A harbour-cleaning service company builds its own field equipment. Its crews now scoop floating bottles, cans and bags by hand from workboats, which is slow and keeps people close to moving craft. It needs an uncrewed, battery-powered litter-collecting boat that patrols marinas and sheltered harbours, by remote control or on its own, lifts litter out of the water and carries it home. A quayside hoist with a four-leg sling empties it.

The boat works in salt and fresh water, sun and rain, with chop that adds about 0.3 g. It will touch bottom and hit driftwood. One person must be able to stop it from alongside. It is a mid-priced working tool: cost matters, but so does repair with hand tools.

The maker is a small marine fabrication shop. It cannot pay for hardened production moulds at this volume, and has no spare labour for long hand finishing of hulls.

| Need | Target or limit |
|---|---|
| Volume | 20 a year |
| Length × beam | 3,000 × 1,300 mm |
| Height, standing | 900 mm at most |
| Empty mass | aim 115 kg, limit 150 kg |
| Payload; bin volume | 130 kg; at least 130 litres |
| Width of water cleared | at least 600 mm |
| Litter size | up to 120 mm thick, 300 mm wide |
| Wet litter being lifted at once | 20 kg |
| Speed; patrol time | 3 knots; 4 hours per charge |
| Electrical system | 24 V, 1,200 W |
| Water depth, loaded | 500 mm |
| Sealing of exposed electrics | IP65 |
| Damage | floats with any one hull space flooded |
| Emergency stop | latching, IEC 60947-5-5; no restart on release |

---

**1. Let the water bring the litter in: two hulls**

A single hull 1,300 wide would need a 600 opening cut through its bow at the waterline. Two hulls, each 300 wide, leave a 700 tunnel, and their pointed bows funnel litter into it. Angled intake plates with rubber flaps close the corners between tunnel and lift.

A fixed basket in the tunnel would be simpler. But litter gathers in its mouth and blocks it, since nothing moves it aft. A belt keeps the mouth clear and fills a bin from above.

**2. A 30 degree belt**

The belt must rise 556 mm between its shafts to drop into a bin. At 20 degrees that takes 1,530 mm of length and, from the same foot, leaves no room for two bins; at 30 degrees it takes 962. A steeper belt is shorter, but a 120 mm bottle rolls over a 20 mm cleat at acos(40/60) = 48 degrees. A 45 degree belt would leave 3 degrees for pitching; 30 leaves 18.

The open polypropylene belt is 374 wide and starts about 48 below the empty waterline. A gauge bar 143 over it stops anything that would jam further up, where the tightest gap over the belt is about 148, under the cover's rear corners. Rods slide on HDPE strips. The submerged foot shaft runs in acetal bushes and the head in sealed stainless 6004 bearings.

**3. Drive the belt, and survive a jam**

- Need: 20 kg of litter asks for 20 × 9.81 × (0.5 + 0.3 × 0.87) = 149 N, plus the belt's own drag.
- Available: 1.06 N m × 50 × 0.55 = 29 N m from the worm box, rated for 39. The 25 to 18 tooth chain leaves about 20 N m at the head. On a 41.5 mm radius that pulls 480 N at 0.21 m/s.
- Jam: a friction limiter slips at 34 N m, still below the box's rating. Coupling the box straight to the shaft would save the chain, but leave no easy place for the limiter and slow the belt to 36 rpm.

At rest the worm's friction holds the belt, so there is no brake. The motor lies parallel to the rail to stay low.

Bare, the chain would run within reach of hands at the bins. A fixed guard covers chain and sprockets and leaves no gap wider than 6. Two screws hold it on the head's bearing plate, and the motor plate closes its back. It leaves the motor plate 3.9 to slide before the chain rubs. One per cent of wear takes 457 × 0.01 / 2 / 0.7 = 3.3 of that, so the chain is changed then.

**4. Two bins that come out past the belt**

One long bin would be trapped under the belt's head. Two perforated bins hold 2 × 0.392 × 0.640 × 0.296 = 0.1485 m³, or 148 litres less their ribs. The rear one lifts straight out; the front one then slides 338 aft and follows. Tapered tongues guide the rear bin and lock pins hold it; hooks hold the front one. Each carries 65 kg and four sling lugs.

**5. Thrusters that give way**

Fixed pods under the sterns would take every grounding. Instead, two legs hang between the hulls from the rear frame, and steer by their difference in thrust. Each direct-drive motor gives 1.6 N m at 2,200 rpm, or 370 W. I estimate 125 N of thrust at rest and 90 N at 3 knots.

The pivot is 374 above the propeller's axis, so full thrust makes 47 N m. Ahead, a saddle 85 below the pivot takes 47/0.085 = 550 N. The leg tube then sees 125 × 289 / 1,452 mm³ = 25 MPa. Astern, an acetal catch holds; I estimate that it lets go at 56 to 100 N m, depending on wet and cold. The leg then kicks up as far as 50 degrees, and falls back by its weight. A plunger keeps it up ashore.

**6. Join soft hulls to a stiff frame**

Between the hulls hang 130 kg of litter and about 67 kg of equipment. Half of that, at 1.3 g and 150 mm from a hull's centre, twists each hull with 188 N m. Two front feet 58 wide and a rear foot 141 wide, all 9.53 thick, share it by width: 188,000 / (257 × 9.53² / 6) = 48 MPa, against about 65 for welded 5052. But the bins hang nearest the rear foot, which alone would see 188,000 / (141 × 9.53² / 6) = 88 MPa. Its true share and weld fatigue must be worked out before release, and its plate thickened if needed.

The feet's screws pass through steel sleeves into aluminium cleats bonded inside the hull, so the clamping force bypasses plastic and gasket. Each of these feet stands at a bulkhead or frame.

**7. Hulls without hand lay-up**

Glass laminate suits one-off boats, but costs hours of hand work on each. Vacuum-formed ASA needs only simple tools. It asks for 1.5 degrees of draft and rounded edges, and one symmetrical bottom serves both sides. Decks lap 25 over the bottoms on a 2.5 adhesive bead, which takes up 1.5 of scatter. Four plywood bulkheads make five watertight rooms in each hull.

The aluminium cover moves less with heat than the hulls. About 1,050 mm from the middle of its fixed screws, 30 K makes 1,050 × 70e-6 × 30 = 2.2 mm; its slots give an M4 screw 3 each way.

**8. Two packs, never joined**

A 25.6 V, 50 Ah pack in each hull balances the boat and keeps a fault on one side. Port feeds its thruster and the belt; starboard feeds the other thruster. No cable passes a bulkhead: those to the electronics leave through glands high in the tunnel wall. Computer, autopilot and power board sit in a sealed tray under the cover's hatch. The stop button drops a self-holding relay, and only disarming and arming again pulls it in. Thruster cables run along the starboard deck, clear of the bins' way out.

**Making**

- Hulls and decks: formed ASA, trimmed and drilled.
- Bulkheads and transom board: routed plywood, sealed or painted.
- Cover, bins, plates, brackets: 5052 sheet, laser cut or punched, folded and, where needed, welded.
- Rails and rear beams: slotted profile; on the rails, belt and chain are tensioned by sliding.
- Clamps, bearing seats and pods: 6061, milled or turned. Shafts: 316.
- Propellers, their guards, chain guard and bow flares: sintered PA12, which needs no tooling.
- Bought: belt, gearmotor, pod motors, batteries, pumps, sensors, connectors.

**Assembly and service**

1. Bond floors and cradles into the bottoms, cleats and bulkheads into the open decks; close the hulls and test them for leaks.
2. Bolt on front member, conveyor and rear frame.
3. Hang the thrusters; fit tray, cables and cover.
4. Fit batteries, deck plates and bins.

Parts bolted on from outside come off with hand tools. The bilge pump lifts out through the battery bay. A pod's tail and rotor draw out together.

**Check against the brief**

- Length and beam: met afloat, 3,000 × 1,300. Missed ashore: raised legs reach about 3,190. Will the buyer accept that on land?
- Height: met, 811 of 900 from guards to gearbox.
- Mass: 45 + 15 + 28 + 9 + 22 + 10 + 5 = 134 kg. Aim missed; limit met by sum, to be weighed. Will the buyer accept about 20 kg over the aim, plus the fairing and second button?
- Payload: to be tested. I estimate 250 draft, 4 degrees down by the stern and only 70 of freeboard aft.
- Bin volume: met, 148 litres against 130. Litter lands in the front bin; whether the rear one fills without raking or swapping is to be tested.
- Cleared width: met, about 700 against 600.
- Litter size: width met, 380 between the guards. Thickness met, 143 under the bar and 123 on top of a cleat; a bar 4 lower would leave 119 there and miss by 1. The cover's rear corners are cut square and leave 148. With a top 10 longer and slanted corners, 136 would be left beside the guards, and litter that had passed the bar could jam.
- Lifting 20 kg: met, 480 N against 149 × 1.3 = 194 N in chop, plus drag.
- Speed: missed when loaded, by estimate, and to be tested. The bins hang about 110 deep in the water even when the boat is empty. As a blunt wall that drags about ½ × 1,000 × 1.54² × 0.64 × 0.11 = 83 N of the 180 N of thrust, and more when loaded: 180 deep, 83 × 180/110 = 136 N, which leaves 44 N for hulls, legs and intake. A sloping fairing ahead of the front bin must cut this, as a towing test has to show. It must be fixed to the boat: on the bin, it would catch under the belt's head on the way out. Its slope, its mounts and its room under the belt's return run have still to be worked out.
- Patrol time: 2,560 Wh allows 640 W for 4 hours, to be tested. Missed at full power: the port pack lasts 50/27 = 1.9 hours. So the autopilot must be set to cap the thrusters and hold it to 50/4 = 12.5 A on average; packs twice as large would not fit the bays and, at 10.8 kg more each, would make 134 + 22 = 156 kg, over the limit. Should 3 knots and the belt take more than 12.5 A, will the buyer accept a slower patrol?
- Electrical system: 24 V met. Power missed with everything on: at the packs' nominal 25.6 V, 49 A makes 1,250 W. The autopilot must be set to take 3 A off the thrusters, 46 × 25.6 = 1,178 W, and more while the packs are fresh.
- Depth: about 410 loaded, from the estimated draft and trim; to be tested.
- Sealing: to be tested; the lidar, at IP65, is the lowest grade aboard.
- Flooding: to be tested. Fully loaded, an aft deck corner may lie 60 under, so the boat must return at once. Only the battery rooms report water; for the others the autopilot needs a heel and trim alarm. Loaded stability, whole and flooded, is to be calculated before release. Through a bare breather hole in a bulkhead, water would seep into the next room; membranes that pass only air close these holes.
- Stop: reach missed from the port side; latching met by the button and restart by the circuit, to be tried afloat; the standard is to be confirmed with the button's supplier. The button is on the starboard deck, 1.2 m from the port side, too far to reach past a running belt. The port deck must get a second button, wired in series. Its cable's way from the tray and past the belt feed, and the joint that puts it into the loop, have still to be worked out.
- Grounding and driftwood: not shown. The legs kick up going ahead, but not astern; a knock from behind has to be calculated, and hull bottoms and belt foot impact-tested.
- Salt, fresh water and sun: not shown. ASA bears sun. Zinc anodes guard pods and belt foot in salt, but crust over in fresh water, so another alloy must be chosen.
- Volume: not shown; the tooling suits 20 a year, but hours per boat must be counted. Cost: not costed; parts must be priced before release.

Other weak spots: the belt itself runs open, so hands stay away until the keys are out; a risk assessment must settle which guards its nips need. The catch's lowest estimate is only 19 per cent above full thrust astern; pull tests must show whether its jaws need thickening.

**Next**

1. The fairing and the second stop button are not in the model that follows. Both hold up its release, so draw them first.
2. Calculate the rear foot and the loaded stability; then set the autopilot's limits and tow the first boat loaded.
3. Ask the buyer about length and mass and, if the tow calls for it, patrol speed.

design.py (build123d, millimetres) builds the pieces and their assembly, and ends with product, the parts list, where each made piece names the folder of its shop programs. Its other words: bodies: what moves as one, the first standing still; joins: how the copies of a body hold; joints: a tree, each at 0 in the pose drawn; after: joints that move first; holds_by: the pair that keeps a setting, or hand, or load; stops: copies that meet at the end of a range; couples: gears, screws, belts and cables; order: each copy with the way it comes from, and how far; show: about six seconds of the product at work; limbs: a latch, tab or flap that bends as part of its piece; carries: the load of its use; yearly: how many are made in a year; spec: the ratings, loads, sizes and flows of such a product; drives: what moves each axis; tools: tool points with their payload; balances: it walks, flies, swims or balances; unit: two parts of one bought reducer or screw; harnesses: wires and cables with their ends, holds and runs, cut to length. Part 1 of 4:

FILE: design.py
"""Neo, a 3 m uncrewed catamaran that lifts floating litter into its bins.

x runs aft from the stems, y to starboard, z up from the keels. The assembly stands on its propeller guards, which hang lower.
"""
import functools
import math

from build123d import *


def sin(degrees):
    return math.sin(math.radians(degrees))


def cos(degrees):
    return math.cos(math.radians(degrees))


def tan(degrees):
    return math.tan(math.radians(degrees))


def grid(xs, ys):
    return [(x, y) for x in xs for y in ys]


# Stock and standards
PORT, STARBOARD = SIDES = (-1, 1)
SIDE_NAME = {PORT: "Port", STARBOARD: "Starboard"}
THIN, SHEET, THICK, PLATE, STOUT = 1.9, 3.04, 4.76, 6.35, 9.53
BEND_R = {THIN: 2.5, SHEET: 4, THICK: 5.5}
CLEAR = {3: 3.4, 4: 4.5, 5: 5.5, 6: 6.6, 8: 9}  # ISO 273, medium
PITCH = {3: 0.5, 4: 0.7, 5: 0.8, 6: 1, 8: 1.25, 12: 1.5, 16: 1.5, 20: 1.5}  # M12 to M20: EN 60423 gland threads
GASKET, SQUEEZED, LIMITER_D = 3, 2, 8  # closed-cell EPDM sponge, drawn down onto a spacer ring at each screw
SMALL_WASHER, WASHER, WIDE_WASHER, HEAVY_WASHER = 1, 1.6, 2, 3
GLANDS = {12: (15, 22, 5.9), 16: (19, 25, 8.6), 20: (24, 28, 11.7)}  # across flats, height, bore as tightened
GLAND_PLAY, GLAND_THREAD = 0.5, 10
ANODE_D, ANODE_H, ANODE_FLOOR = 44, 10, 4  # zinc, on bare metal under water

# Hulls
LENGTH, BEAM, HULL_WIDTH, DECK_Z, SEAM_Z = 3000, 1300, 300, 410, 205
HULL_Y = (BEAM - HULL_WIDTH) / 2
HULL_EDGE_R, HULL_DRAFT, BEVEL_WIDE, BEVEL_HIGH = 10, 1.5, 13, 10
BOW_X, BOW_SEAM_X, STERN_X, ROCKER_X = 455, 465, 2786, 2350
CHINE_BAND, KEEL_HALF = 8, 6
DECK_WALL, BOTTOM_WALL = 3.3, 4.2
LAP, BOND, WEDGED = 25, 2.5, 0.1  # the decks lap over the bottom's rim; there and round each panel a bead takes up the mouldings' 1.5 of scatter in width
RIM_Z = SEAM_Z + LAP
BOW_SEAM = 2  # filled with adhesive over the bow bulkhead; the bow deck is trimmed to it, which takes up the mouldings' scatter in length
BULKHEAD_X, BULKHEAD_T, BOW_BULKHEAD_T = (1225, 2190), 9, 18  # with those at the bow seam and the rear frame: five watertight rooms in each hull
BREATHER_HOLE, BREATHER_Z = 3, 392
LIMBER_Z, FRAME_WINDOW, LOW_WINDOW = 30, (190, 262), (30, 61)  # windows: across, height
PLUGS_X = (760, 2414, 2700)
FOOT_GASKET, BEDDING = 1.5, 1.2  # free, and as bolted; it takes up the waviness of the formed wall
SLEEVE_D, SLEEVE_HOLE = 13, 13.5  # each foot screw draws its foot onto the cleat through a sleeve, and not onto rubber and plastic
WALL_Z, FOOT_Z, FOOT = 342, 325, (58, 96)
CLEAT, CLEAT_HOLES, CLEAT_THREAD = (19.05, 110, 22.225), (-35, 35), 14.5
CLEAT_X = (BULKHEAD_T + CLEAT[0]) / 2
FOOT_BOLTS = grid((-CLEAT_X, CLEAT_X), CLEAT_HOLES)
WALL_GLANDS = {"belt": (1258, 16, [PORT]), "supply": (1302, 20, SIDES), "stop": (1380, 12, [STARBOARD]), "pump": (1430, 12, SIDES)}  # no cable passes a bulkhead
VENT_AT, OUTLET_AT, ISOLATOR_AT, CHARGER_AT = (1065, 595), (2080, 575), (1950, 520), (1896, 460)
STOP_AT = (1900, 592)  # on the starboard deck, abreast of the belt's head and the bin

# Deck plates and batteries
BAY_X, BAY_Y, COAMING, COAMING_R, COAMING_H, COAMING_ROOT = 1663, 522, (356, 156), 20, 7.5, 2.5
FRAME, FRAME_T, DECK_PLATE = (394, 194), 7.94, (400, 200)
PLATE_SCREWS = grid((-150, 0, 150), (-88, 88)) + grid((-188, 188), (0,))
BREATHERS, BELT_SOCKET_AT = ((1560, 466), (1757, 489)), (1582, 502)
BATTERY, BATTERY_Z = (320, 135, 180), 136
CRADLE, CRADLE_H, STRAP = (328, 143), 30, (38, 1.5)
FLOOR_STEP = CRADLE[0] - BULKHEAD_T
BATTERY_SOCKETS = {"main": (110, 0), "charge": (145, 0)}
PUMP_X, PUMP_Z, PUMP_D, PUMP_H, PUMP_FOOT_Z, PUMP_FOOT_T = 1735, 39, 60, 88, 61, 4  # under the battery, in plain view of the bay's opening
PUMP_SCREWS, PUMP_BARB = grid((66,), (-18, 18)), (PUMP_D / 2 + 10, 0, LOW_WINDOW[1] - PUMP_Z)
PUMP_BLOCK, PUMP_PILOT, PUMP_WINDOW = (32, 64, 22), 3, (93, 0, 112, 116)  # the pump lifts out through the window in the cradle
HOUSING, HOUSING_WALL, CHARGER_Z = (44, 56, 46), 4, 25
ISOLATOR_BODY, ISOLATOR_STUDS = (56, 32), (-14, 14)
DIODE, DIODE_AT = (50, 50, 16), (1650, 555)  # under the deck plate, so that it comes out with it

# Cross members
TUBE, TUBE_WALL, TUBE_X, TUBE_Z = 38.1, 3.175, (600, 920), 429
FOOT_PLATE_TOP, BOSS_D, BOSS_HOLE, CAMERA_BOLTS = 127, 12.7, 12.8, (-15, 15)
REAR_BEAM, REAR_BEAM_X, REAR_BEAM_Z = 40, (2465, 2550), 410
REAR_FOOT_X = sum(REAR_BEAM_X) / 2
REAR_TOP = REAR_BEAM_Z + REAR_BEAM / 2
REAR_DECK, REAR_DECK_SCREWS = (92, 680), (-200, 0, 200)
TRANSOM, TRANSOM_T, TRANSOM_SCREWS = (680, 140), 22, (-315, -195, -75, 75, 195, 315)
TRANSOM_X = REAR_BEAM_X[1] + REAR_BEAM / 2
KNEE_Z, EAR_Z, EAR_R, EAR_HOLE = 305, 446, 17, 16
SLOTS = {20: (6.2, 1.8, 11, 3.3, 5.4, 6.1, 4.2), 40: (8.2, 4.3, 20, 7.2, 10, 12.2, 6.8)}  # mouth, lip, room, its depth, floor, depth, core

# Cover
COVER_Z, COVER_X, COVER_HALF, COVER_TAPER, COVER_SLOPE = 560, (505, 1265), 195, 1.5, 31
SKIRT_FOOT, SKIRT_NOSE_R, NOSE_SCREW = 287, 6, (-408, 277)  # each point is screwed down flush on its flare's solid nose
FLARE_FOOT, FLARE_WALL, FLARE_SHARE, FLARE_STATIONS = (345, 365), 4, 0.96, 11
FLARE_NOSE, FLARE_RUN_OUT = 32, (40, 492, 402)  # the nose's width, and where it has sunk into the bow
INSERT_HOLE = (5, 7.2)  # heat-set insert M4
SKIRT_FRONT = [(0, 11), (-19, 39), (-48, 69), (-94, 107), (-170, 144), (-451, SKIRT_FOOT)]  # along the crease, down the slope
SKIRT_REAR = [(921, 99), (993, 166), (1097, 231), (1166, 256), (1385, 258)]
SKIRT_SCREWS = grid((-190, 60, 500, 940, 1368), (268,))
SKIRT_SLOT = (10, CLEAR[5])  # the hulls grow and shrink under the cover with the weather
PANEL, PANEL_Z = (594, 348), COVER_Z + SQUEEZED + THIN
HATCH_X, HATCH, HATCH_OPENING, HATCH_SCREWS = 902, (380, 232), (340, 190), grid((-170, 0, 170), (-106, 106)) + grid((-180, 180), (0,))
LIDAR_X, LIDAR_D, LIDAR_H, LIDAR_SCREWS = 600, 80, 42, grid((-20, 20), (-20, 20))
AERIALS = {"Satellite aerial": (664, 14), "Link aerial": (673, 126)}

# Electronics tray
TRAY_X, TRAY_HALF, TRAY_RIM, TRAY_SPACER, TRAY_SPACER_D = (555, 1100), 150, 22, 20, 25
TRAY_MID = sum(TRAY_X) / 2
TRAY_Z, TRAY_TOP = TUBE_Z + TUBE / 2 + TRAY_SPACER, COVER_Z - THIN - SQUEEZED
TRAY_BOLT_Y, RIM_X = (-115, 115), [TRAY_MID + k * (TRAY_X[1] + 10 - TRAY_MID) / 2 for k in range(-2, 3)]
TRAY_BOLTS, RIM_SCREWS = grid(TUBE_X, TRAY_BOLT_Y), grid(RIM_X, (-163, 163)) + grid(RIM_X[::4], (-54, 54))
STANDOFF, STANDOFF_HOLE, CLINCH_HOLE = 16, 4.2, 5.4
SHELF_Z = TRAY_Z + STANDOFF
BOARD_X, BOARD, BOARD_T, BOARD_HOLES = 975, (200, 160), 2, grid((-94, 0, 94), (-73, 73)) + grid((-94, 94), (0,))
BOARD_PLUGS = {"Port supply": (70, PORT, 20), "Starboard supply": (70, STARBOARD, 20), "Starboard thruster": (22, STARBOARD, 20),
               "Port thruster": (-22, STARBOARD, 20), "Port belt": (22, PORT, 16), "Port pump": (-22, PORT, 12), "Starboard pump": (-50, STARBOARD, 12),
               "Starboard stop": (-76, STARBOARD, 12)}  # x on the board, edge, gland
BOARD_PEGS = {"Starboard thruster": 7.7, "Port thruster": 7.7, "Port belt": 7.7, "Port pump": 4.7, "Starboard pump": 4.7}  # in from the edge
COMPUTER_PLUG_Y, THRUSTER_FUSE = 59.5, (-3.4, 19.25)  # the fuse's x counts from its socket
TRAY_GLAND_Z, FRONT_GLAND, BELT_CAMERA_GLAND_X = 494, (94, 520), 630
DEVICES = {"Computer": ((770, 82), (100, 100, 38)), "Autopilot": ((765, -15), (80, 44, 20)), "Radio": ((740, -90), (50, 34, 16))}
DEVICE_EAR = 6
CAMERA_D, CAMERA_L, CAMERA_X, CAMERA_BEND_X, CAMERA_TILT, CAMERA_ARM = 52, 76, 475, 650, 25, 55

# Conveyor; u runs up the slope from the head shaft, w stands square to the belt
HEAD_AT, SLOPE = (1800, 0, 630), 30
BELT_PITCH, BELT_LINKS, WHEEL_TEETH, CLEAT_EVERY, CLEAT_H = 31.75, 78, 8, 6, 20  # side chains: ISO 1275 210A
BELT_HALF, BELT_CHAIN, LINK_R, ROD_D, MESH_W, MESH_T, MESH_SLOTS = 187, 12, 7.6, 8, 6, 1.2, 11
WHEEL_R = BELT_PITCH / 2 / sin(180 / WHEEL_TEETH)
FOOT_U = -(BELT_LINKS - WHEEL_TEETH) / 2 * BELT_PITCH
WHEEL_D, WHEEL_RIM, WHEEL_HUB_D, WHEEL_LENGTH, WHEEL_Y = 88, 22, 56, 36, (-140, 0, 140)
RAIL, RAIL_IN, RAIL_U, RAIL_SLOTS, RAIL_HOLE = 20, 190, (-1086, -18), (-20, 0, 20), 5.3
RAIL_OUT, RAIL_HALF = RAIL_IN + RAIL, RAIL * len(RAIL_SLOTS) / 2
GUARD_U, GUARD_FALL, GUARD_LOW, GUARD_SCREWS = (-1020, 30), (-450, -390), 39, (-1000, -760, -520, -280, -40)
GUARD_HIGH, GUARD_LEAD = 80, 30  # under the cover it stands 61 over the belt, and its foot flares out to the intake plate
GAUGE_AT, GAUGE_D, GAUGE_WALL = (-988, 204), 25.4, 1.6  # 143 over the belt and 135 over the water: what passes it clears cross tube, tray and cover
SPACER, SPACER_U, STRIP, STRIP_U, STRIP_Y = 19.05, (-780, -495, -210), (15, 28), (-1028, -70), (-105, -35, 105)
STRIP_BEVEL, STRIP_PILOT = 30, 3.2
STRIP_LEAD = STRIP[1] * tan(STRIP_BEVEL)
BRUSH_U, BRUSH_POST, BRUSH_BAR, BRUSH_HALF = -122, (15.875, 55), (20, 4), 170  # it strips the return run over the front bin
SHAFT_D, JOURNAL_D, JOURNAL_L, SHAFT_KEY, SHAFT_KEY_DEPTH = 25.4, 20, 14, (28, 6.35, 6.35), 3.6  # ANSI B17.1 key
NOTCH_D, NOTCH_FLANK, WHEEL_BORE = ROD_D + 0.2, 25, SHAFT_D + 0.1
BEARING_PLATE, BEARING_PLATE_T, BEARING_SHOULDER_D, BEARING_SCREWS = 105, 15, 36, grid((-92, -52), (-20, 20))
BEARINGS = {"6004": (20, 42, 12, 27), "6001": (12, 28, 8, 17.1)}  # bore, outside, width, over the inner ring
SEAT_PLAY = 0.02  # H7, with retaining compound
PLATE_SEAT_D, POD_SEAT_D = BEARINGS["6004"][1] + SEAT_PLAY, BEARINGS["6001"][1] + SEAT_PLAY
TENSION_BAR, TENSION_U, JACK_SCREW = 19.05, FOOT_U + BEARING_PLATE + 21, 50
INTAKE_SCREWS, BRACKET_X, BRACKET_SCREWS = grid((-900, -840), (-20, 20)), 1530, grid((-340, -290), (-20, 0))
FRAMED_FEET_X = (*TUBE_X, REAR_FOOT_X)
FEET_X = (*FRAMED_FEET_X, BRACKET_X)
WING_X, WING_Z, WING_ANGLE, WING_GAP, WING_NOTCH = 820, (115, 300), 38, 8, 34
FLAP_Z, FLAP_T, FLAP_LIP, FLAP_LAP, FLAP_GAP, FLAP_SCREWS = (122, 194), 3, 20, 24, 1.5, (-40, 0, 40)  # the empty boat floats at z 165 here

# Belt drive
CHAIN_PITCH, CHAIN_ROLLER, CHAIN_LINKS, DRIVE_TEETH, HEAD_TEETH = 9.525, 6.35, 48, 25, 18  # ISO 606 06B-1
DRIVE_AT, CHAIN_Y, TOOTH_T, SPROCKET_L = (-87.9, 90), -305, 5.3, 24
CLUTCH_D, CLUTCH_FLANGE, CLUTCH_L = 58, 8, 30  # the drive sprocket runs between the friction linings of a torque limiter
GEARBOX, WORM_OFFSET, WORM_RATIO, OUTPUT_D, GEARBOX_PCD, GEARBOX_PILOT = (100, 71, 100), 40, 50, 18, 75, 60  # size 040
GEARBOX_Y = -(RAIL_OUT + STOUT + GEARBOX[1] / 2)
GEARBOX_SCREWS = [(GEARBOX_PCD / 2 * cos(a), GEARBOX_PCD / 2 * sin(a)) for a in range(45, 360, 90)]
MOTOR_D, MOTOR_U = 76, (-72, -90, -176, -190)  # flange, can from, can to, end
ADAPTER, ADAPTER_T, ADAPTER_BOLTS, END_COVER_D, END_COVER_T = 80, 8, 58, 64, 1.5
MOTOR_PLATE_U, MOTOR_PLATE_SCREWS = (-251, -112), grid((-238, -182, -126), (-20, 20))
HEAD_KEY, HEAD_KEY_DEPTH, OUTPUT_KEY, OUTPUT_KEY_DEPTH = (20, 6, 6), 3.5, (25, 6, 6), 3.5  # DIN 6885 A
HEAD_KEY_Y = CHAIN_Y - TOOTH_T / 2 + SPROCKET_L / 2
CLUTCH_Y = CHAIN_Y + TOOTH_T / 2 + CLUTCH_FLANGE
OUTPUT_KEY_Y = CLUTCH_Y - CLUTCH_L / 2
HEAD_SHAFT_END = CHAIN_Y - 5
CHAIN_GUARD, CHAIN_GUARD_ROOM, CHAIN_GUARD_FOOT, CHAIN_GUARD_U = (107, 3), 8, (-104, 64, 28, 6), -97  # height and wall; room over the pitch line; foot's end, length, width and thickness; its outer screw

# Bins: two alike. The rear one lifts straight out; the front one, under the belt's head, slides aft into its place and follows
BIN_X, BIN_LENGTH, BIN_HALF, BIN_Z, BIN_LIP, BIN_HOLE, BIN_PITCH = (1793, 2193), 392, 322, (70, 368), 28, 18, 28
BIN_FLOOR_HOLES, BIN_SIDE_HOLES, BIN_END_HOLES, BIN_GRIP = (12, 21), (12, 4), (21, 4), (100, 28)
BIN_FIELD, BIN_GRIP_DOWN = 70, 40
LEDGE, LEDGE_T, LEDGE_MID, LEDGE_LENGTH = 25.4, 3.175, 1986, 814
LEDGE_SCREWS = [k * (BULKHEAD_X[1] - CLEAT_X - LEDGE_MID) for k in range(-2, 3)]
TONGUE, TONGUE_TIP, TONGUE_X, TONGUE_Y, BIN_SLOT = (50, 44), 10, 160, 338, (52, 14)  # a tapered tongue on each ledge finds the rear bin's slot from 20 off
BIN_STOP, BIN_STOP_HOOK = (15, 20), (14, 3.5)  # foot and height; reach and gap of its hook over the front bin's lip
LOCK_PIN_D, LOCK_PIN_COLLAR, LOCK_PIN_UP = 6, 12, 8.5
BIN_LUG, BIN_LUG_HOLE, BIN_LUG_UP, BIN_LUG_X = (44, 90), 22, 20, 112

# Thrusters; along the pod, z runs aft from the leg
LEG_X, LEG_Y, LEG_D, LEG_WALL, LEG_TOP, POD_Z = 2695, 255, 28.575, 3.175, 456, 26  # the axis lies 170 under the empty waterline, 2.3 propeller radii
BLOCK, BLOCK_Z, BLOCK_BOLTS, BLOCK_SIDE_SCREWS = (25.4, 53.975, 108), 347, (-20, 20), (-33, 40)
SADDLE_L, SADDLE_H, SADDLE_Z, SADDLE_SCREW, CLAMP_L, CLAMP_SLIT, CLAMP_SCREWS = 38.1, 40, 315, 25, 19.05, 1, grid((-20, 20), (-12, 12))
PIVOT, PIVOT_WIDTH, PIVOT_HOLE, THRUST_WASHER, TILT = (LEG_X - SADDLE_SCREW, 400), 50.8, 8.2, (24, 1), 50  # the leg kicks up aft, and falls back by its weight
CATCH_T, CATCH_ROOT, CATCH_JAW, JAW_TIP, JAW_OPENS, CATCH_SCREWS = 20, -78, 13, 7, 2.9, (-16, 16)  # x from the leg's axis; the jaws taper from root to tip
BARB_X, BARB, CATCH_PLAY, KEEPER_NECK, HOLD_ANGLE, LEAD_ANGLE = -26, 3, 0.5, 10, 70, 10  # it holds full thrust astern, lets go at a knock, and is shut by thrust ahead
STAY_PIN_D, STAY_PIN_DOWN = 6, 15  # let in before the raised pivot block, it keeps the leg up on land
CHEEK_TIE, CHEEK_HORN, CHEEK_TOP, TIE_D, TILT_STOP_UP = (2545, 460), (2520, 496), 438, 19.05, 35
LEG_CAP = (37, 22, 12)  # across, high, socket's depth
SOCKET_D, SOCKET_FLANGE, SOCKET_SCREWS = 20, 3, [(14.5 * cos(a), 14.5 * sin(a)) for a in range(45, 360, 90)]  # the socket goes on without turning
POD_D, POD_DOME, POD_BAY, POD_STEP, POD_END = 69, -28, -22, 40, 162
POD_NOSE = POD_DOME - 26.5  # flat for the anode
MOUTH_D, MOUTH_CONE = 61.5, (146, 149)  # the O-ring passes the screw holes free, and is closed by the cone
BAY_D, STATOR_D, CARRIER_T, PHASE_R, PHASE_SLOT = 50, 60, 12, 21, 6
END_FLOAT = 0.5  # before the front bearing, so that the tail shuts and the warm shaft grows without clamping the bearings
LEG_SEAT, LEG_SEAT_D, CABLE_WAY_D, DRIVE_PIN, PIN_HOLE = 27, 29, 18, (4, 24), 4.1
STATOR_Z, WINDING, ROTOR_D, ROTOR_SEAT_D = (68, 126), 7, 34, 15
CONTROLLER_TOP, CONTROLLER_END = 2, 30  # it fills the bay's lower half, and leaves the upper to its leads
TAIL_Z, TAIL_END_D, TAIL_SCREW_Z, RING_GROOVE, SEAL = (138, 190), 38, 154, (141, 2.7, 56.8), (24, 7)
PROP_PITCH, PROP_HUB_D, PROP_Z, PIN_Z, PROP_THREAD = 90, 36, (192, 230), 196, 15
BLADE = [(12, 26, 7), (28, 36, 6), (45, 44, 4.6), (62, 40, 3.4), (74, 26, 2.4)]  # radius, chord, thickness
DUCT_D, DUCT_WALL, DUCT_Z, COLLAR_D, COLLAR_Z = 158, 7, (176, 236), 78, (142, 166)
KEEL_Z = DUCT_D / 2 + DUCT_WALL - POD_Z  # over the floor

DOWN, UP = (Align.CENTER, Align.CENTER, Align.MAX), (Align.CENTER, Align.CENTER, Align.MIN)


# ---------------------------------------------------------------- frames

def at(origin, z=(0, 0, 1), x=None):
    return Plane(origin, x_dir=x, z_dir=z).location


FLIP = Rot(180, 0, 0)
BOAT = Pos(0, 0, KEEL_Z)
CONVEYOR = Location(HEAD_AT, (0, -SLOPE, 0))


def hull(side):
    return Pos(0, side * HULL_Y, 0)


def wall_y(z):
    """Half the tunnel's width at a height above the seam."""
    return HULL_Y - HULL_WIDTH / 2 + (z - SEAM_Z) * tan(HULL_DRAFT)


def wall(side, x, z=WALL_Z):
    """On a hull's inner side: Z points into the tunnel, Y up."""
    return at((x, side * wall_y(z), z), (0, -side * cos(HULL_DRAFT), sin(HULL_DRAFT)), (side, 0, 0))


def foot_seat(side, x):
    return wall(side, x, FOOT_Z) * Pos(0, 0, BEDDING)


def on_deck(side, spot, up=0):
    return Pos(spot[0], side * spot[1], DECK_Z + up)


def on_rail(side, u, w, out=0):
    """On a rail's outer face, Z outward."""
    return CONVEYOR * at((u, side * (RAIL_OUT + out), w), (0, side, 0), (1, 0, 0))


def crease(side):
    """On the cover's top: X along the crease, Y outward."""
    return Plane((COVER_X[0], side * COVER_HALF, COVER_Z), x_dir=(side * cos(COVER_TAPER), -sin(COVER_TAPER), 0))


def on_skirt(side, along, down, under=0):
    return crease(side).location * Rot(-COVER_SLOPE, 0, 0) * Pos(side * along, down, -under)


def pod(side):
    return at((LEG_X, side * LEG_Y, POD_Z), (1, 0, 0), (0, 0, 1))


def tail_screws(radius):
    return [Rot(0, 0, a) * at((radius, 0, TAIL_SCREW_Z), (1, 0, 0)) for a in (0, 120, 240)]


def wall_glands(side):
    return {name: (wall(side, x), size) for name, (x, size, sides) in WALL_GLANDS.items() if side in sides}


def tray_glands():
    glands = {name: (at((BOARD_X + x, side * TRAY_HALF, TRAY_GLAND_Z), (0, side, 0), (1, 0, 0)), size) for name, (x, side, size) in BOARD_PLUGS.items()}
    glands["Front camera"] = (at((TRAY_X[0], *FRONT_GLAND), (-1, 0, 0)), 12)
    glands["Belt camera"] = (at((BELT_CAMERA_GLAND_X, -TRAY_HALF, TRAY_GLAND_Z), (0, -1, 0)), 12)
    return glands


def device_ears(name):
    length, width, _ = DEVICES[name][1]
    return [(s * (length / 2 - 10), s * (width / 2 + DEVICE_EAR)) for s in SIDES]


def standoffs():
    return [(BOARD_X + x, y) for x, y in BOARD_HOLES] + [(spot[0] + x, spot[1] + y) for name, (spot, _) in DEVICES.items() for x, y in device_ears(name)]


# ---------------------------------------------------------------- features

def drill(places, d, depth):
    """Holes down the -Z of each place."""
    with Locations(*places):
        Cylinder(d / 2, depth, align=DOWN, mode=Mode.SUBTRACT)


def drill_blind(places, d, depth):
    drill(places, d, depth)
    with Locations(*[place * Pos(0, 0, -depth) * FLIP for place in places]):
        Cone(d / 2, 0, d / 2 / tan(59), align=UP, mode=Mode.SUBTRACT)


def tap_drill(size):
    return round(size - PITCH[size] + 0.001, 1)


def tap_blind(places, size, depth):
    drill_blind(places, tap_drill(size), depth + 2.5 * PITCH[size])
    drill(places, size, depth)


def holes(points, d):
    with Locations(*points):
        Circle(d / 2, mode=Mode.SUBTRACT)


def outline(points, radius=0, mode=Mode.ADD):
    """A polygon with rounded corners in the open sketch."""
    turning = sum(a[0] * b[1] - a[1] * b[0] for a, b in zip(points, [*points[1:], points[0]]))
    face = Face(Wire.make_polygon(points if turning > 0 else points[::-1]))
    add(face.fillet_2d(radius, face.vertices()) if radius else face, mode=mode)


def turned(points, mode=Mode.ADD):
    """Revolves (radius, z) points about Z."""
    with BuildSketch(Plane.XZ) as half:
        outline(points)
    revolve(half.sketch, Axis.Z, mode=mode)


def rod(d, start, end, place=Location(), mode=Mode.ADD):
    with Locations(place * Pos(0, 0, min(start, end))):
        Cylinder(d / 2, abs(end - start), align=UP, mode=mode)


def hexagon(flats, start, end, mode=Mode.ADD):
    with BuildSketch(Plane.XY.offset(start)) as section:
        RegularPolygon(flats / 2, 6, major_radius=False)
    extrude(section.sketch, end - start, mode=mode)


def panel(plane, points, t, openings=(), mode=Mode.ADD):
    """A flat field on a plane, with rectangular openings (x, y, length, width)."""
    inner = [Wire.make_polygon(span(x - a / 2, x + a / 2, y + b / 2, y - b / 2)) for x, y, a, b in openings]
    extrude(plane.location * Face(Wire.make_polygon(points), inner), t, dir=plane.z_dir, mode=mode)


def span(x0, x1, y0, y1):
    return [(x0, y0), (x1, y0), (x1, y1), (x0, y1)]


def folded(edge, angle, t):
    """The plane beyond a bend. edge: X along the bend, Y off the sheet, Z through it; a positive angle folds toward +Z."""
    pivot = t + BEND_R[t] if angle > 0 else -BEND_R[t]
    return Plane(edge.location * Pos(0, 0, pivot) * Rot(angle, 0, 0) * Pos(0, 0, -pivot))


def fold(edge, start, end, angle, t):
    """Adds a bend to the open part, and gives the plane beyond it."""
    pivot = edge.from_local_coords((0, 0, t + BEND_R[t] if angle > 0 else -BEND_R[t]))
    cut = Face(Wire.make_polygon([edge.from_local_coords((x, 0, z)) for x, z in span(start, end, 0, t)]))
    revolve(cut, Axis(pivot, edge.x_dir * math.copysign(1, angle)), abs(angle))
    return folded(edge, angle, t)


def edge_of(plane, distance, turn=0):
    return Plane(plane.location * Rot(0, 0, turn) * Pos(0, distance, 0))


def setback(t, angle=90):
    return (t + BEND_R[t]) * tan(angle / 2)


def slot_outline(cell, centres):
    """The outside of a slotted aluminium profile whose square cells stand along y."""
    mouth, lip, room, room_depth, floor, depth, _ = SLOTS[cell]
    half, edge = cell / 2, cell / 20
    flank = [(mouth / 2, 0), (mouth / 2, lip), (room / 2, lip), (room / 2, room_depth), (floor / 2, depth)]
    slot = [(-a, b) for a, b in flank] + flank[::-1]
    top = centres[-1] + half
    points = [(half, -top + edge), *[(half - b, c + a) for c in centres for a, b in slot], (half, top - edge), (half - edge, top), *[(-a, top - b) for a, b in slot], (edge - half, top)]
    return points + [(-x, -y) for x, y in points]


def slot_voids(cell, centres):
    if len(centres) == 1:
        return [span(x - 2.5, x + 2.5, y - 2.5, y + 2.5) for x, y in grid((-15, 15), (-15, 15))]
    return [[(s * x, (a + b) / 2 + s * y) for s in SIDES for x, y in ((8, -2.6), (8, 2.6), (5.8, 2.6), (2.4, 6), (-2.4, 6), (-5.8, 2.6))] for a, b in zip(centres, centres[1:])]


def slot_profile(cell, centres):
    outline(slot_outline(cell, centres))
    holes(grid((0,), centres), SLOTS[cell][-1])
    for void in slot_voids(cell, centres):
        outline(void, mode=Mode.SUBTRACT)


def chain_pins(pitch, links, teeth, centre, other_teeth):
    """The pins of a chain round a wheel at the origin and another at centre, and the angle of a seated pin on each wheel."""
    r0, r1 = (pitch / 2 / sin(180 / n) for n in (teeth, other_teeth))
    distance, toward = math.hypot(*centre), math.degrees(math.atan2(centre[1], centre[0]))
    open_angle = math.degrees(math.acos((r0 - r1) / distance))
    on_first = lambda a: Vector(r0 * cos(a), r0 * sin(a))
    on_second = lambda a: Vector(centre[0] + r1 * cos(a), centre[1] + r1 * sin(a))
    meet, leave = toward + open_angle, toward - open_angle
    straight = distance * sin(open_angle) / pitch
    stretches = [(teeth * (1 - open_angle / 180), lambda f: on_first(meet + f * (360 - 2 * open_angle))),
                 (straight, lambda f: on_first(leave) * (1 - f) + on_second(leave) * f),
                 (other_teeth * open_angle / 180, lambda f: on_second(leave + f * 2 * open_angle)),
                 (straight, lambda f: on_second(meet) * (1 - f) + on_first(meet) * f)]
    step, pins = sum(length for length, _ in stretches) / links, []
    for k in range(links):
        along = k * step
        for length, point in stretches:
            if along <= length:
                pins.append(point(along / length))
                break
            along -= length
    seated = min(pins, key=lambda pin: (pin - on_second(toward)).length) - Vector(*centre)
    return pins, meet, math.degrees(math.atan2(seated.Y, seated.X))


def link_places(pins):
    """The middle of each link: X along it, Y into the loop."""
    return [Location((a + b) / 2, math.degrees(math.atan2((b - a).Y, (b - a).X))) for a, b in zip(pins, [*pins[1:], pins[0]])]


BELT_PINS = chain_pins(BELT_PITCH, BELT_LINKS, WHEEL_TEETH, (FOOT_U, 0), WHEEL_TEETH)[0]
CHAIN_PINS, HEAD_PHASE, DRIVE_PHASE = chain_pins(CHAIN_PITCH, CHAIN_LINKS, HEAD_TEETH, DRIVE_AT, DRIVE_TEETH)


# ---------------------------------------------------------------- hulls

CORE_HALF, CORE_TOP, CORE_END = HULL_WIDTH / 2 - HULL_EDGE_R, DECK_Z - HULL_EDGE_R, LENGTH - HULL_EDGE_R
BOW_R = ((BOW_X - HULL_EDGE_R) ** 2 + CORE_HALF ** 2) / (2 * CORE_HALF)
RUN_OUT = 40


def side_point(z):
    return (CORE_HALF - (z - SEAM_Z) * tan(HULL_DRAFT), z)


def rim_point(z):
    """The bottom's side, which stands inside the deck's."""
    return (side_point(RIM_Z)[0] - DECK_WALL - BOND - (RIM_Z - z) * tan(HULL_DRAFT), z)


DECK_SECTION = [side_point(CORE_TOP - BEVEL_HIGH), (side_point(CORE_TOP - BEVEL_HIGH)[0] - BEVEL_WIDE, CORE_TOP)]
BOTTOM_SECTION = [(KEEL_HALF, HULL_EDGE_R), rim_point(SEAM_Z - CHINE_BAND)]


def hull_core(section, stern):
    """A sharp-edged body one edge radius inside the skin: the half section runs aft, and swings round to the stem."""
    with BuildPart() as core:
        with BuildSketch(Plane.YZ.offset(BOW_X), mode=Mode.PRIVATE) as half:
            outline([(0, section[0][1]), *section, (0, section[-1][1])])
        extrude(half.sketch, LENGTH, dir=(1, 0, 0))
        revolve(half.sketch, Axis((BOW_X, CORE_HALF - BOW_R, 0), (0, 0, 1)), 45)
        split(bisect_by=Plane.XZ, keep=Keep.BOTTOM)
        mirror(about=Plane.XZ)
        with BuildSketch(Plane.XZ):
            outline([*stern, (2 * LENGTH, stern[-1][1]), (2 * LENGTH, stern[0][1])])
        extrude(amount=HULL_WIDTH, both=True, mode=Mode.SUBTRACT)
    return core.part


def transom_point(point):
    return (CORE_END + point[0] - CORE_HALF, point[1])


@functools.cache
def deck_body(inset):
    low = side_point(SEAM_Z - RUN_OUT)
    stern = [(STERN_X, DECK_Z), (STERN_X, CORE_TOP), transom_point(side_point(RIM_Z)), transom_point(low), (transom_point(low)[0], 0)]
    return offset(hull_core([low, *DECK_SECTION], stern), HULL_EDGE_R - inset, kind=Kind.ARC)


ROCKER = [(ROCKER_X, HULL_EDGE_R), transom_point(rim_point(SEAM_Z - 3 * CHINE_BAND))]


@functools.cache
def bottom_body(inset):
    high = rim_point(RIM_Z + RUN_OUT)
    stern = [(ROCKER_X, 0), *ROCKER, transom_point(high), (transom_point(high)[0], DECK_Z)]
    return offset(hull_core([*BOTTOM_SECTION, high], stern), HULL_EDGE_R - inset, kind=Kind.ARC)


def bow_body(inset):
    return split(deck_body(inset), Plane.YZ.offset(BOW_SEAM_X + 2 * RUN_OUT), Keep.BOTTOM)


def coamed_deck_body(side, inset):
    """The deck with the raised rim of its battery bay."""
    deck = deck_body(inset)
    with BuildPart() as boss:
        add(deck)
        for up in (-10, 30):
            less = inset + up * tan(3)
            with BuildSketch(Plane((BAY_X, side * (BAY_Y - HULL_Y), DECK_Z + up))):
                RectangleRounded(COAMING[0] - 2 * less, COAMING[1] - 2 * less, COAMING_R - less)
        loft(ruled=True)
        root = boss.edges().filter_by_position(Axis.Z, DECK_Z - inset - 0.1, DECK_Z - inset + 0.1).filter_by(lambda edge: edge.length < COAMING[0] and abs(edge.center().X - BAY_X) < COAMING[0])
        fillet(root, COAMING_ROOT + inset)
    return boss.part


def deck_holes(side):
    """Place and size of each hole through a deck moulding, in the hull's frame."""
    found = [(wall(side, x, FOOT_Z) * Pos(*bolt), SLEEVE_HOLE) for x in FEET_X for bolt in FOOT_BOLTS]
    found += [(ledge_frame(side) * Pos(x, -LEDGE_SCREW_DOWN), CLEAR[8]) for x in LEDGE_SCREWS]
    found += [(place, size + GLAND_PLAY) for place, size in wall_glands(side).values()]
    found += [(wall(side, x), 16 + GLAND_PLAY) for x in PLUGS_X]
    found += [(on_deck(side, spot), size + GLAND_PLAY) for spot, size in ((VENT_AT, 12), (OUTLET_AT, 16), (ISOLATOR_AT, 20), (CHARGER_HOLE, 16))]
    if side == STARBOARD:
        found.append((on_deck(side, STOP_AT), 22.5))  # IEC 60947-5-1 D22
    return [(hull(side).inverse() * place, d) for place, d in found]


LEDGE_SCREW_DOWN, CHARGER_HOLE = 15, (CHARGER_AT[0], CHARGER_AT[1] - 12)


def ledge_frame(side):
    return wall(side, LEDGE_MID, BIN_Z[1] - THIN - LEDGE * sin(HULL_DRAFT))


def make_hull_bottom():
    skin, room = bottom_body(0), bottom_body(BOTTOM_WALL)
    with BuildPart() as part:
        add(skin)
        add(room, mode=Mode.SUBTRACT)
        split(bisect_by=Plane.XY.offset(RIM_Z), keep=Keep.BOTTOM)
    return part.part


def make_deck(side):
    skin, room = (coamed_deck_body(side, inset) for inset in (0, DECK_WALL))
    with BuildPart() as part:
        add(skin)
        split(bisect_by=Plane.XY.offset(DECK_Z + COAMING_H), keep=Keep.BOTTOM)
        add(room, mode=Mode.SUBTRACT)
        split(bisect_by=Plane.XY.offset(SEAM_Z), keep=Keep.TOP)
        split(bisect_by=Plane.YZ.offset(BOW_SEAM_X + BOW_SEAM / 2), keep=Keep.TOP)
        for size in {d for _, d in deck_holes(side)}:
            drill([place * Pos(0, 0, 1) for place, d in deck_holes(side) if d == size], size, DECK_WALL + 2)
    return part.part


def make_bow_deck():
    skin, room = bow_body(0), bow_body(DECK_WALL)
    with BuildPart() as part:
        add(skin)
        split(bisect_by=Plane.YZ.offset(BOW_SEAM_X - BOW_SEAM / 2), keep=Keep.BOTTOM)
        add(room, mode=Mode.SUBTRACT)
        split(bisect_by=Plane.XY.offset(SEAM_Z), keep=Keep.TOP)
    return part.part


def bow_wall_y(x, z):
    radius = BOW_R - CORE_HALF + HULL_Y - wall_y(z)
    return wall_y(z) + radius - math.sqrt(radius ** 2 - max(BOW_X - x, 0) ** 2)


def make_bow_flare(side):  # a piece of its own, since it would lock the bow deck on its tool
    """Carries the bow's inner side up to the cover's front edge, and thickens to a solid nose under its point."""
    skin, (low, high) = hull(STARBOARD) * bow_body(0), FLARE_FOOT
    front = Wire([Edge.make_three_point_arc(*SKIRT_FRONT[::2]), Edge.make_line(*SKIRT_FRONT[-2:])])
    stations = [front.position_at(FLARE_SHARE * n / FLARE_STATIONS) for n in range(FLARE_STATIONS + 1)]
    edges = [on_skirt(STARBOARD, station.X, station.Y + FLARE_WALL, THIN / 2).position for station in stations]
    with BuildPart() as part:
        for n, edge in enumerate([*edges, Vector(FLARE_RUN_OUT)]):
            y, nose = bow_wall_y(edge.X, high), Vector(FLARE_NOSE * (n / FLARE_STATIONS) ** 2, 0)
            root, bend, top = Vector(y - 1, high), Vector(y - 1, high + (edge.Z - high) * 0.4), Vector(edge.Y, edge.Z)
            across = (top - bend).normalized().rotate(Axis.Z, 90) * FLARE_WALL
            with BuildSketch(Plane.YZ.offset(edge.X)):
                with BuildLine():
                    Bezier(root + Vector(FLARE_WALL, 0), bend + nose, top + nose)
                    Line(top + nose, top + across)
                    Bezier(top + across, bend + Vector(-FLARE_WALL, across.Y / 2), root - Vector(FLARE_WALL, 0))
                    Polyline(root - Vector(FLARE_WALL, 0), (y - 1.8, low), (y + 2, low), root + Vector(FLARE_WALL, 0))
                make_face()
        loft()
        split(bisect_by=Plane(on_skirt(STARBOARD, 0, 0, THIN)), keep=Keep.BOTTOM)
        add(skin, mode=Mode.SUBTRACT)
        drill([on_skirt(STARBOARD, *NOSE_SCREW, THIN)], *INSERT_HOLE)
        if side == PORT:
            mirror(about=Plane.XZ, mode=Mode.REPLACE)
    return part.part


def hull_section(bond=BOND, x=ROCKER_X):
    """The room inside a hull at a station, less a bond line, in the open sketch."""
    ((x0, z0), (x1, z1)), (keel, chine) = ROCKER, map(Vector, BOTTOM_SECTION)
    bilge = keel + (chine - keel) * ((x - x0) * (z1 - z0) / (x1 - x0) / (chine - keel).Y)
    bottom = [(bilge.X, bilge.Y), BOTTOM_SECTION[1], rim_point(RIM_Z + RUN_OUT)]
    for points, skin, keep in (([side_point(SEAM_Z - RUN_OUT), *DECK_SECTION], DECK_WALL, Keep.BOTTOM), (bottom, BOTTOM_WALL, Keep.TOP)):
        with BuildSketch() as half:
            outline(points + [(-y, z) for y, z in points[::-1]])
            offset(amount=HULL_EDGE_R - skin - bond, kind=Kind.ARC)
            split(bisect_by=Plane.XZ.offset(-RIM_Z), keep=keep)
        add(half.sketch)
    rim = rim_point(RIM_Z)[0] + HULL_EDGE_R
    holes(grid((-rim, rim), (RIM_Z,)), 16)  # room for the rim and its bead


def athwart(x):
    return Plane.YZ.offset(x).location


def make_bulkhead(t=BULKHEAD_T, x=ROCKER_X):
    with BuildPart() as part:
        with BuildSketch():
            hull_section(x=x)
            holes([(0, BREATHER_Z)], BREATHER_HOLE)
        extrude(amount=t)
    return part.part


def make_bow_bulkhead():
    return make_bulkhead(BOW_BULKHEAD_T)


def make_stern_bulkhead():  # under the rear frame, where the keel has risen
    return make_bulkhead(x=REAR_FOOT_X + BULKHEAD_T / 2)


def make_hull_frame():
    with BuildPart() as part:
        with BuildSketch():
            hull_section()
            for d, z in (FRAME_WINDOW, LOW_WINDOW):
                holes([(0, z)], d)
        extrude(amount=BULKHEAD_T)
    return part.part


def make_battery_floor():  # it sinks into the vee until it touches
    with BuildPart() as part:
        with BuildSketch():
            hull_section(WEDGED)
            outline(span(-HULL_WIDTH, HULL_WIDTH, LIMBER_Z, BATTERY_Z - THIN), mode=Mode.INTERSECT)
            holes([(0, LOW_WINDOW[1])], LOW_WINDOW[0])
        extrude(amount=BULKHEAD_T)
    return part.part


def make_panel_bead(board, x, t):  # the adhesive between a panel's edge and both skins
    rooms = [split(deck_body(DECK_WALL), Plane.XY.offset(RIM_Z), Keep.TOP), split(bottom_body(BOTTOM_WALL), Plane.XY.offset(RIM_Z), Keep.BOTTOM)]
    with BuildPart() as part:
        add([athwart(x - t / 2).inverse() * room for room in rooms])
        Box(BEAM, BEAM, t, align=UP, mode=Mode.INTERSECT)
        extrude(Face(board.faces().sort_by(Axis.Z)[0].outer_wire()), t, dir=(0, 0, 1), mode=Mode.SUBTRACT)
    return part.part


def make_seam_bead():  # the adhesive in the lap
    room, bottom = deck_body(DECK_WALL), bottom_body(0)
    with BuildPart() as part:
        add(room)
        split(bisect_by=Plane.XY.offset(SEAM_Z), keep=Keep.TOP)
        split(bisect_by=Plane.XY.offset(RIM_Z), keep=Keep.BOTTOM)
        add(bottom, mode=Mode.SUBTRACT)
    return part.part


def make_pump_block():  # x counts from the pump's axis
    with BuildPart() as part:
        with Locations((BAY_X + (FLOOR_STEP - BULKHEAD_T - PUMP_BLOCK[0]) / 2 - PUMP_X, 0)):
            Box(*PUMP_BLOCK, align=DOWN)
        drill([Pos(*screw) for screw in PUMP_SCREWS], PUMP_PILOT, PUMP_BLOCK[2])
    return part.part


def make_cleat():  # bonded into the open deck, held by screws through the deck's own holes; its holes are blind, so no water follows the screws in
    with BuildPart() as part:
        Box(*CLEAT, align=DOWN)
        tap_blind([Pos(0, y) for y in CLEAT_HOLES], 8, CLEAT_THREAD)
    return part.part


def make_foot_gasket():
    with BuildPart() as part:
        with BuildSketch():
            RectangleRounded(*FOOT, 6)
            holes(FOOT_BOLTS, SLEEVE_D)
        extrude(amount=FOOT_GASKET)
    return part.part


def bay_ring(hole):
    RectangleRounded(*FRAME, 14)
    RectangleRounded(*[size + 2 * COAMING_ROOT for size in COAMING], COAMING_R + COAMING_ROOT, mode=Mode.SUBTRACT)
    holes(PLATE_SCREWS, hole)


def make_bay_frame():
    with BuildPart() as part:
        with BuildSketch():
            bay_ring(5)
        extrude(amount=FRAME_T)
    return part.part


def make_bay_gasket():
    with BuildPart() as part:
        with BuildSketch():
            bay_ring(LIMITER_D)
        extrude(amount=GASKET)
    return part.part


def make_deck_plate(side):
    on_plate = lambda spot: (spot[0] - BAY_X, side * (spot[1] - BAY_Y))
    with BuildPart() as part:
        with BuildSketch():
            RectangleRounded(*DECK_PLATE, 16)
            holes(PLATE_SCREWS, CLEAR[5])
            holes([on_plate(spot) for spot in BREATHERS], 12 + GLAND_PLAY)
            if side == PORT:
                holes([on_plate(BELT_SOCKET_AT)], 20 + GLAND_PLAY)
        extrude(amount=SHEET)
    return part.part


def make_battery_cradle():
    halves = [size / 2 - setback(THIN) for size in CRADLE]
    with BuildPart() as part:
        panel(Plane.XY, span(-halves[0], halves[0], -halves[1], halves[1]), THIN, [PUMP_WINDOW])
        for turn in (0, 90, 180, 270):
            along, out = halves if turn % 180 == 0 else halves[::-1]
            side = fold(edge_of(Plane.XY, out, turn), -along, along, 90, THIN)
            panel(side, span(-along, along, 0, CRADLE_H - setback(THIN)), THIN)
    return part.part


CHARGER_SEAT = at((0, -HOUSING[1] / 2, CHARGER_Z), (0, -1, 0), (1, 0, 0))


def make_socket_housing():
    with BuildPart() as part:
        Box(*HOUSING, align=UP)
        fillet(part.edges().group_by(Axis.Z)[1] + part.edges().group_by(Axis.Z)[2], 4)
        Box(HOUSING[0] - 2 * HOUSING_WALL, HOUSING[1] - 2 * HOUSING_WALL, HOUSING[2] - HOUSING_WALL, align=UP, mode=Mode.SUBTRACT)
        drill([CHARGER_SEAT], 20 + GLAND_PLAY, HOUSING_WALL)
    return part.part


# ---------------------------------------------------------------- cross members

def half_span(z):
    return wall_y(z) - (STOUT + BEDDING) / cos(HULL_DRAFT)


def between_walls(z):
    """Mitres the open part, which lies along Y at that height, to the foot plates on both hulls."""
    for side in SIDES:
        split(bisect_by=Plane((0, side * half_span(z), 0), z_dir=Plane(wall(side, 0)).z_dir), keep=Keep.TOP)


def make_cross_tube():
    with BuildPart() as part:
        with BuildSketch(Plane.XZ):
            Rectangle(TUBE, TUBE)
            Rectangle(TUBE - 2 * TUBE_WALL, TUBE - 2 * TUBE_WALL, mode=Mode.SUBTRACT)
        extrude(amount=HULL_Y, both=True)
        between_walls(TUBE_Z)
        drill([Pos(0, y, TUBE / 2) for y in (*TRAY_BOLT_Y, *CAMERA_BOLTS)], BOSS_HOLE, TUBE)
    return part.part


def make_tube_boss():  # welded through the cross tube, which stays watertight
    with BuildPart() as part:
        Cylinder(BOSS_D / 2, TUBE)
        tap_blind([Pos(0, 0, TUBE / 2)], 6, 16)
    return part.part


def make_foot_plate():
    with BuildPart() as part:
        with BuildSketch():
            outline(span(-FOOT[0] / 2, FOOT[0] / 2, -FOOT[1] / 2, FOOT_PLATE_TOP), 6)
            holes(FOOT_BOLTS, CLEAR[8])
        extrude(amount=STOUT)
    return part.part


def make_rear_beam():
    with BuildPart() as part:
        with BuildSketch(Plane.XZ):
            slot_profile(REAR_BEAM, (0,))
        extrude(amount=HULL_Y, both=True)
        between_walls(REAR_BEAM_Z)
    return part.part


def make_rear_foot_plate():  # X points aft; the ear takes a mooring line
    half, top = REAR_BEAM_X[1] - REAR_FOOT_X + REAR_BEAM / 2 + 8, REAR_TOP - FOOT_Z + 6
    ear = (half - EAR_R, EAR_Z - FOOT_Z)
    with BuildPart() as part:
        with BuildSketch():
            outline([(FOOT[0] / 2, -FOOT[1] / 2), (half, KNEE_Z - FOOT_Z - 6), (half, ear[1] + EAR_R / 2), (ear[0] + EAR_R / 2, ear[1] + EAR_R), (ear[0] - EAR_R / 2, ear[1] + EAR_R),
                     (0, top), (-half, top), (-half, CLEAT_HOLES[1]), (-FOOT[0] / 2, -FOOT[1] / 2)], 6)
            holes(FOOT_BOLTS, CLEAR[8])
            holes([ear], EAR_HOLE)
        extrude(amount=STOUT)
    return part.part


def make_transom_knee():  # welded under the beam and to the foot plate; the thruster bracket is bolted through it
    top, inner = REAR_BEAM_Z - REAR_BEAM / 2, LEG_Y - BLOCK[1] / 2
    with BuildPart() as part:
        with BuildSketch():
            outline([(half_span(KNEE_Z), KNEE_Z), (half_span(top), top), (inner - 60, top), (inner, KNEE_Z)])
            holes([bolt for bolt in TRANSOM_BOLTS if bolt[0] > 0], CLEAR[8])
        extrude(amount=PLATE / 2, both=True)
    return part.part


def make_rear_deck():
    with BuildPart() as part:
        with BuildSketch():
            outline(span(REAR_BEAM / 2 - REAR_DECK[0], REAR_BEAM / 2, -REAR_DECK[1] / 2, REAR_DECK[1] / 2), 5)
            holes(grid((0,), REAR_DECK_SCREWS), CLEAR[8])
        extrude(amount=THIN)
    return part.part


TRANSOM_BOLTS = grid((-LEG_Y, LEG_Y), [BLOCK_Z + z for z in BLOCK_BOLTS])

def make_transom_board():
    with BuildPart() as part:
        with BuildSketch():
            outline(span(-TRANSOM[0] / 2, TRANSOM[0] / 2, REAR_BEAM / 2 - TRANSOM[1], REAR_BEAM / 2), 8)
            holes(grid(TRANSOM_SCREWS, (0,)) + [(y, z - REAR_BEAM_Z) for y, z in TRANSOM_BOLTS], CLEAR[8])
        extrude(amount=TRANSOM_T)
    return part.part


# ---------------------------------------------------------------- cover and electronics tray

def make_cover():
    back, length = setback(THIN, COVER_SLOPE), COVER_X[1] - COVER_X[0]
    edges = {side: Plane(crease(side).location * Pos(0, -back, -THIN)) for side in SIDES}
    corner = lambda side, along: tuple(edges[side].from_local_coords((side * along, 0)))[:2]
    with BuildPart() as part:
        with BuildSketch(Plane.XY.offset(COVER_Z - THIN)):
            outline([corner(PORT, 0), corner(PORT, length), corner(STARBOARD, length), corner(STARBOARD, 0)])
            with Locations((TRAY_MID, 0)):
                RectangleRounded(TRAY_LENGTH, 2 * TRAY_HALF, 12, mode=Mode.SUBTRACT)
            holes(RIM_SCREWS, CLEAR[4])
        extrude(amount=THIN)
        for side in SIDES:
            skirt = fold(edges[side], 0, side * length, -COVER_SLOPE, THIN)
            flat = lambda points: [(side * along, down - back) for along, down in points]
            with BuildSketch(skirt) as blank:
                with BuildLine():
                    ThreePointArc(*flat(SKIRT_FRONT[::2]))
                    Polyline(*flat([*SKIRT_FRONT[-2:], (SKIRT_REAR[-1][0] + 10, SKIRT_FOOT), *SKIRT_REAR[::-1], (length, back + 20), (length, back), (0, back), SKIRT_FRONT[0]]))
                make_face()
                fillet(min(blank.vertices(), key=lambda tip: side * tip.X), SKIRT_NOSE_R)
                with Locations(*flat([NOSE_SCREW, *SKIRT_SCREWS])):
                    SlotOverall(*SKIRT_SLOT, mode=Mode.SUBTRACT)
            extrude(amount=THIN, dir=skirt.z_dir)
    return part.part


def make_top_panel():
    with BuildPart() as part:
        with BuildSketch():
            with Locations((TRAY_MID, 0)):
                RectangleRounded(*PANEL, 8)
            with Locations((HATCH_X, 0)):
                RectangleRounded(*HATCH_OPENING, 12, mode=Mode.SUBTRACT)
                holes(HATCH_SCREWS, CLINCH_HOLE)  # self-clinching nuts M4
            with Locations((LIDAR_X, 0)):
                holes(LIDAR_SCREWS, CLEAR[3])
            holes([(LIDAR_X, 0)], 22)
            holes(AERIALS.values(), 12 + GLAND_PLAY)
            holes(RIM_SCREWS, CLEAR[4])
        extrude(amount=THIN)
    return part.part


WEDGE = (-7.5, 13)
WEDGE_HEIGHT = on_skirt(PORT, *SKIRT_SCREWS[0], THIN).position.Z - DECK_Z


def make_cover_wedge():
    with BuildPart() as part:
        with BuildSketch(Plane.YZ):
            outline([(y, 0) for y in WEDGE] + [(y, WEDGE_HEIGHT - y * tan(COVER_SLOPE)) for y in WEDGE[::-1]])
        extrude(amount=16, both=True)
        drill([Pos(0, 0, WEDGE_HEIGHT) * Rot(-COVER_SLOPE, 0, 0)], *INSERT_HOLE)
    return part.part


def make_hatch():
    with BuildPart() as part:
        with BuildSketch():
            RectangleRounded(*HATCH, 22)
            holes(HATCH_SCREWS, CLEAR[4])
        extrude(amount=SHEET)
    return part.part


def make_hatch_gasket():
    with BuildPart() as part:
        with BuildSketch():
            RectangleRounded(HATCH[0] - 2, HATCH[1] - 2, 21)
            RectangleRounded(*HATCH_OPENING, 12, mode=Mode.SUBTRACT)
            holes(HATCH_SCREWS, LIMITER_D)
        extrude(amount=GASKET)
    return part.part


TRAY = Pos(TRAY_MID, 0, TRAY_Z)
TRAY_LENGTH = TRAY_X[1] - TRAY_X[0]
TRAY_VENT = at((TRAY_MID, PORT * TRAY_HALF, TRAY_GLAND_Z), (0, PORT, 0))  # the sealed tray breathes through a membrane under the cover


def make_tray():  # drawn as folded; its corner seams and reliefs are then welded shut before anodising
    back = setback(THIN)
    halves, height = (TRAY_LENGTH / 2 - back, TRAY_HALF - back), TRAY_TOP - TRAY_Z - 2 * back
    with BuildPart() as part:
        panel(Plane.XY, span(-halves[0], halves[0], -halves[1], halves[1]), THIN)
        for turn in (0, 90, 180, 270):
            along, out = halves if turn % 180 == 0 else halves[::-1]
            wide = along + BEND_R[THIN] - 0.2
            side = fold(edge_of(Plane.XY, out, turn), -along, along, 90, THIN)
            panel(side, span(-wide, wide, 0, height), THIN)
            rim = fold(edge_of(side, height), -wide, wide, -90, THIN)
            reach = along + back + (TRAY_RIM if turn % 180 == 0 else BEND_R[THIN] - 0.4)
            panel(rim, span(-reach, reach, 0, TRAY_RIM - BEND_R[THIN]), THIN)
        own = TRAY.inverse()
        drill([own * Pos(x, y, TRAY_TOP) for x, y in RIM_SCREWS], CLINCH_HOLE, THIN)  # self-clinching nuts M4
        drill([own * Pos(x, y, TRAY_Z + THIN) for x, y in standoffs()], STANDOFF_HOLE, THIN)  # blind self-clinching standoffs M3
        drill([own * Pos(x, y, TRAY_Z + THIN) for x, y in TRAY_BOLTS], CLEAR[6], THIN)
        for place, size in [*tray_glands().values(), (TRAY_VENT, 12)]:
            drill([own * place], size + GLAND_PLAY, THIN)
    return part.part


def make_tray_gasket():
    with BuildPart() as part:
        with BuildSketch():
            RectangleRounded(TRAY_LENGTH + 2 * TRAY_RIM, 2 * (TRAY_HALF + TRAY_RIM), 4)
            RectangleRounded(TRAY_LENGTH + 6, 2 * TRAY_HALF + 6, 2, mode=Mode.SUBTRACT)
            holes([(x - TRAY_MID, y) for x, y in RIM_SCREWS], LIMITER_D)
        extrude(amount=GASKET)
    return part.part


def make_tray_spacer():
    with BuildPart() as part:
        rod(TRAY_SPACER_D, 0, TRAY_SPACER)
        drill([Pos(0, 0, TRAY_SPACER)], CLEAR[6], TRAY_SPACER)
    return part.part


CAMERA_ARM_AT = Pos(TUBE_X[0], 0, TUBE_Z - TUBE / 2 - SHEET)
CAMERA_EDGE = edge_of(Plane.XY, CAMERA_BEND_X - TUBE_X[0], -90)
CAMERA_SEATS = [Pos(CAMERA_X - TUBE_X[0], 0, SHEET) * Rot(0, 0, 90), folded(CAMERA_EDGE, -CAMERA_TILT, SHEET).location * Pos(0, CAMERA_ARM, SHEET)]


def make_camera_arm():
    nose, bend = CAMERA_X - TUBE_X[0] - 15, CAMERA_BEND_X - TUBE_X[0]
    with BuildPart() as part:
        panel(Plane.XY, [(nose, -13), (-TUBE, -26), (bend, -26), (bend, 26), (-TUBE, 26), (nose, 13)], SHEET)
        tail = fold(CAMERA_EDGE, -26, 26, -CAMERA_TILT, SHEET)
        panel(tail, [(-26, 0), (26, 0), (26, 20), (13, CAMERA_ARM + 15), (-13, CAMERA_ARM + 15), (-26, 20)], SHEET)
        drill([Pos(0, y, SHEET) for y in CAMERA_BOLTS] + CAMERA_SEATS, CLEAR[6], SHEET)  # the cameras' screws are 1/4-20 UNC, ISO 1222
    return part.part


def make_power_board():
    with BuildPart() as part:
        with BuildSketch():
            Rectangle(*BOARD)
            holes(BOARD_HOLES, 3.2)
            holes([(x, side * (BOARD[1] / 2 - BOARD_PEGS[name])) for name, (x, side, _) in BOARD_PLUGS.items() if name in BOARD_PEGS], 3)
            holes([(BOARD_PEGS["Port pump"] - BOARD[0] / 2, COMPUTER_PLUG_Y)], 3)
            holes([(BOARD_PLUGS[f"{name} thruster"][0] + THRUSTER_FUSE[0], THRUSTER_FUSE[1]) for name in SIDE_NAME.values()], 2.4)
        extrude(amount=BOARD_T)
    return part.part


# ---------------------------------------------------------------- conveyor

def make_rail():
    with BuildPart() as part:
        with BuildSketch(Plane.YZ.offset(RAIL_U[0])):
            slot_profile(RAIL, RAIL_SLOTS)
        extrude(amount=RAIL_U[1] - RAIL_U[0])
        drill([at((u, RAIL / 2, 0), (0, 1, 0)) for u in SPACER_U], RAIL_HOLE, RAIL)
    return part.part


def guard_plane(side):
    """The inner face of a guard's upright, in the conveyor's frame: Y up, Z outward."""
    return Plane((0, side * RAIL_IN, RAIL_HALF), x_dir=(-side, 0, 0), z_dir=(0, side, 0))


def make_belt_guard(side):
    upright, back, (foot, head) = guard_plane(PORT), setback(THIN), GUARD_U
    with BuildPart() as part:
        panel(upright, [(foot, back), (head, back), (head, GUARD_LOW - 10), (head - 10, GUARD_LOW), (GUARD_FALL[1], GUARD_LOW), (GUARD_FALL[0], GUARD_HIGH), (foot, GUARD_HIGH)], THIN)
        flange = fold(edge_of(upright, -back, 180), -head, -foot - 6, 90, THIN)
        panel(flange, span(-head, -foot - 6, 0, RAIL - back - 0.5), THIN)
        lead = fold(edge_of(upright, -foot, 90), back, GUARD_HIGH, GUARD_LEAD, THIN)
        reach = (RAIL - THIN - 1) / sin(GUARD_LEAD)
        panel(lead, [(back, 0), (GUARD_HIGH, 0), (GUARD_HIGH, reach - 8), (GUARD_HIGH - 8, reach), (back, reach)], THIN)
        drill([Pos(u, -RAIL_IN - RAIL / 2, RAIL_HALF + THIN) for u in GUARD_SCREWS], CLEAR[5], THIN)
        if side == STARBOARD:
            mirror(about=Plane.XZ, mode=Mode.REPLACE)
    return part.part
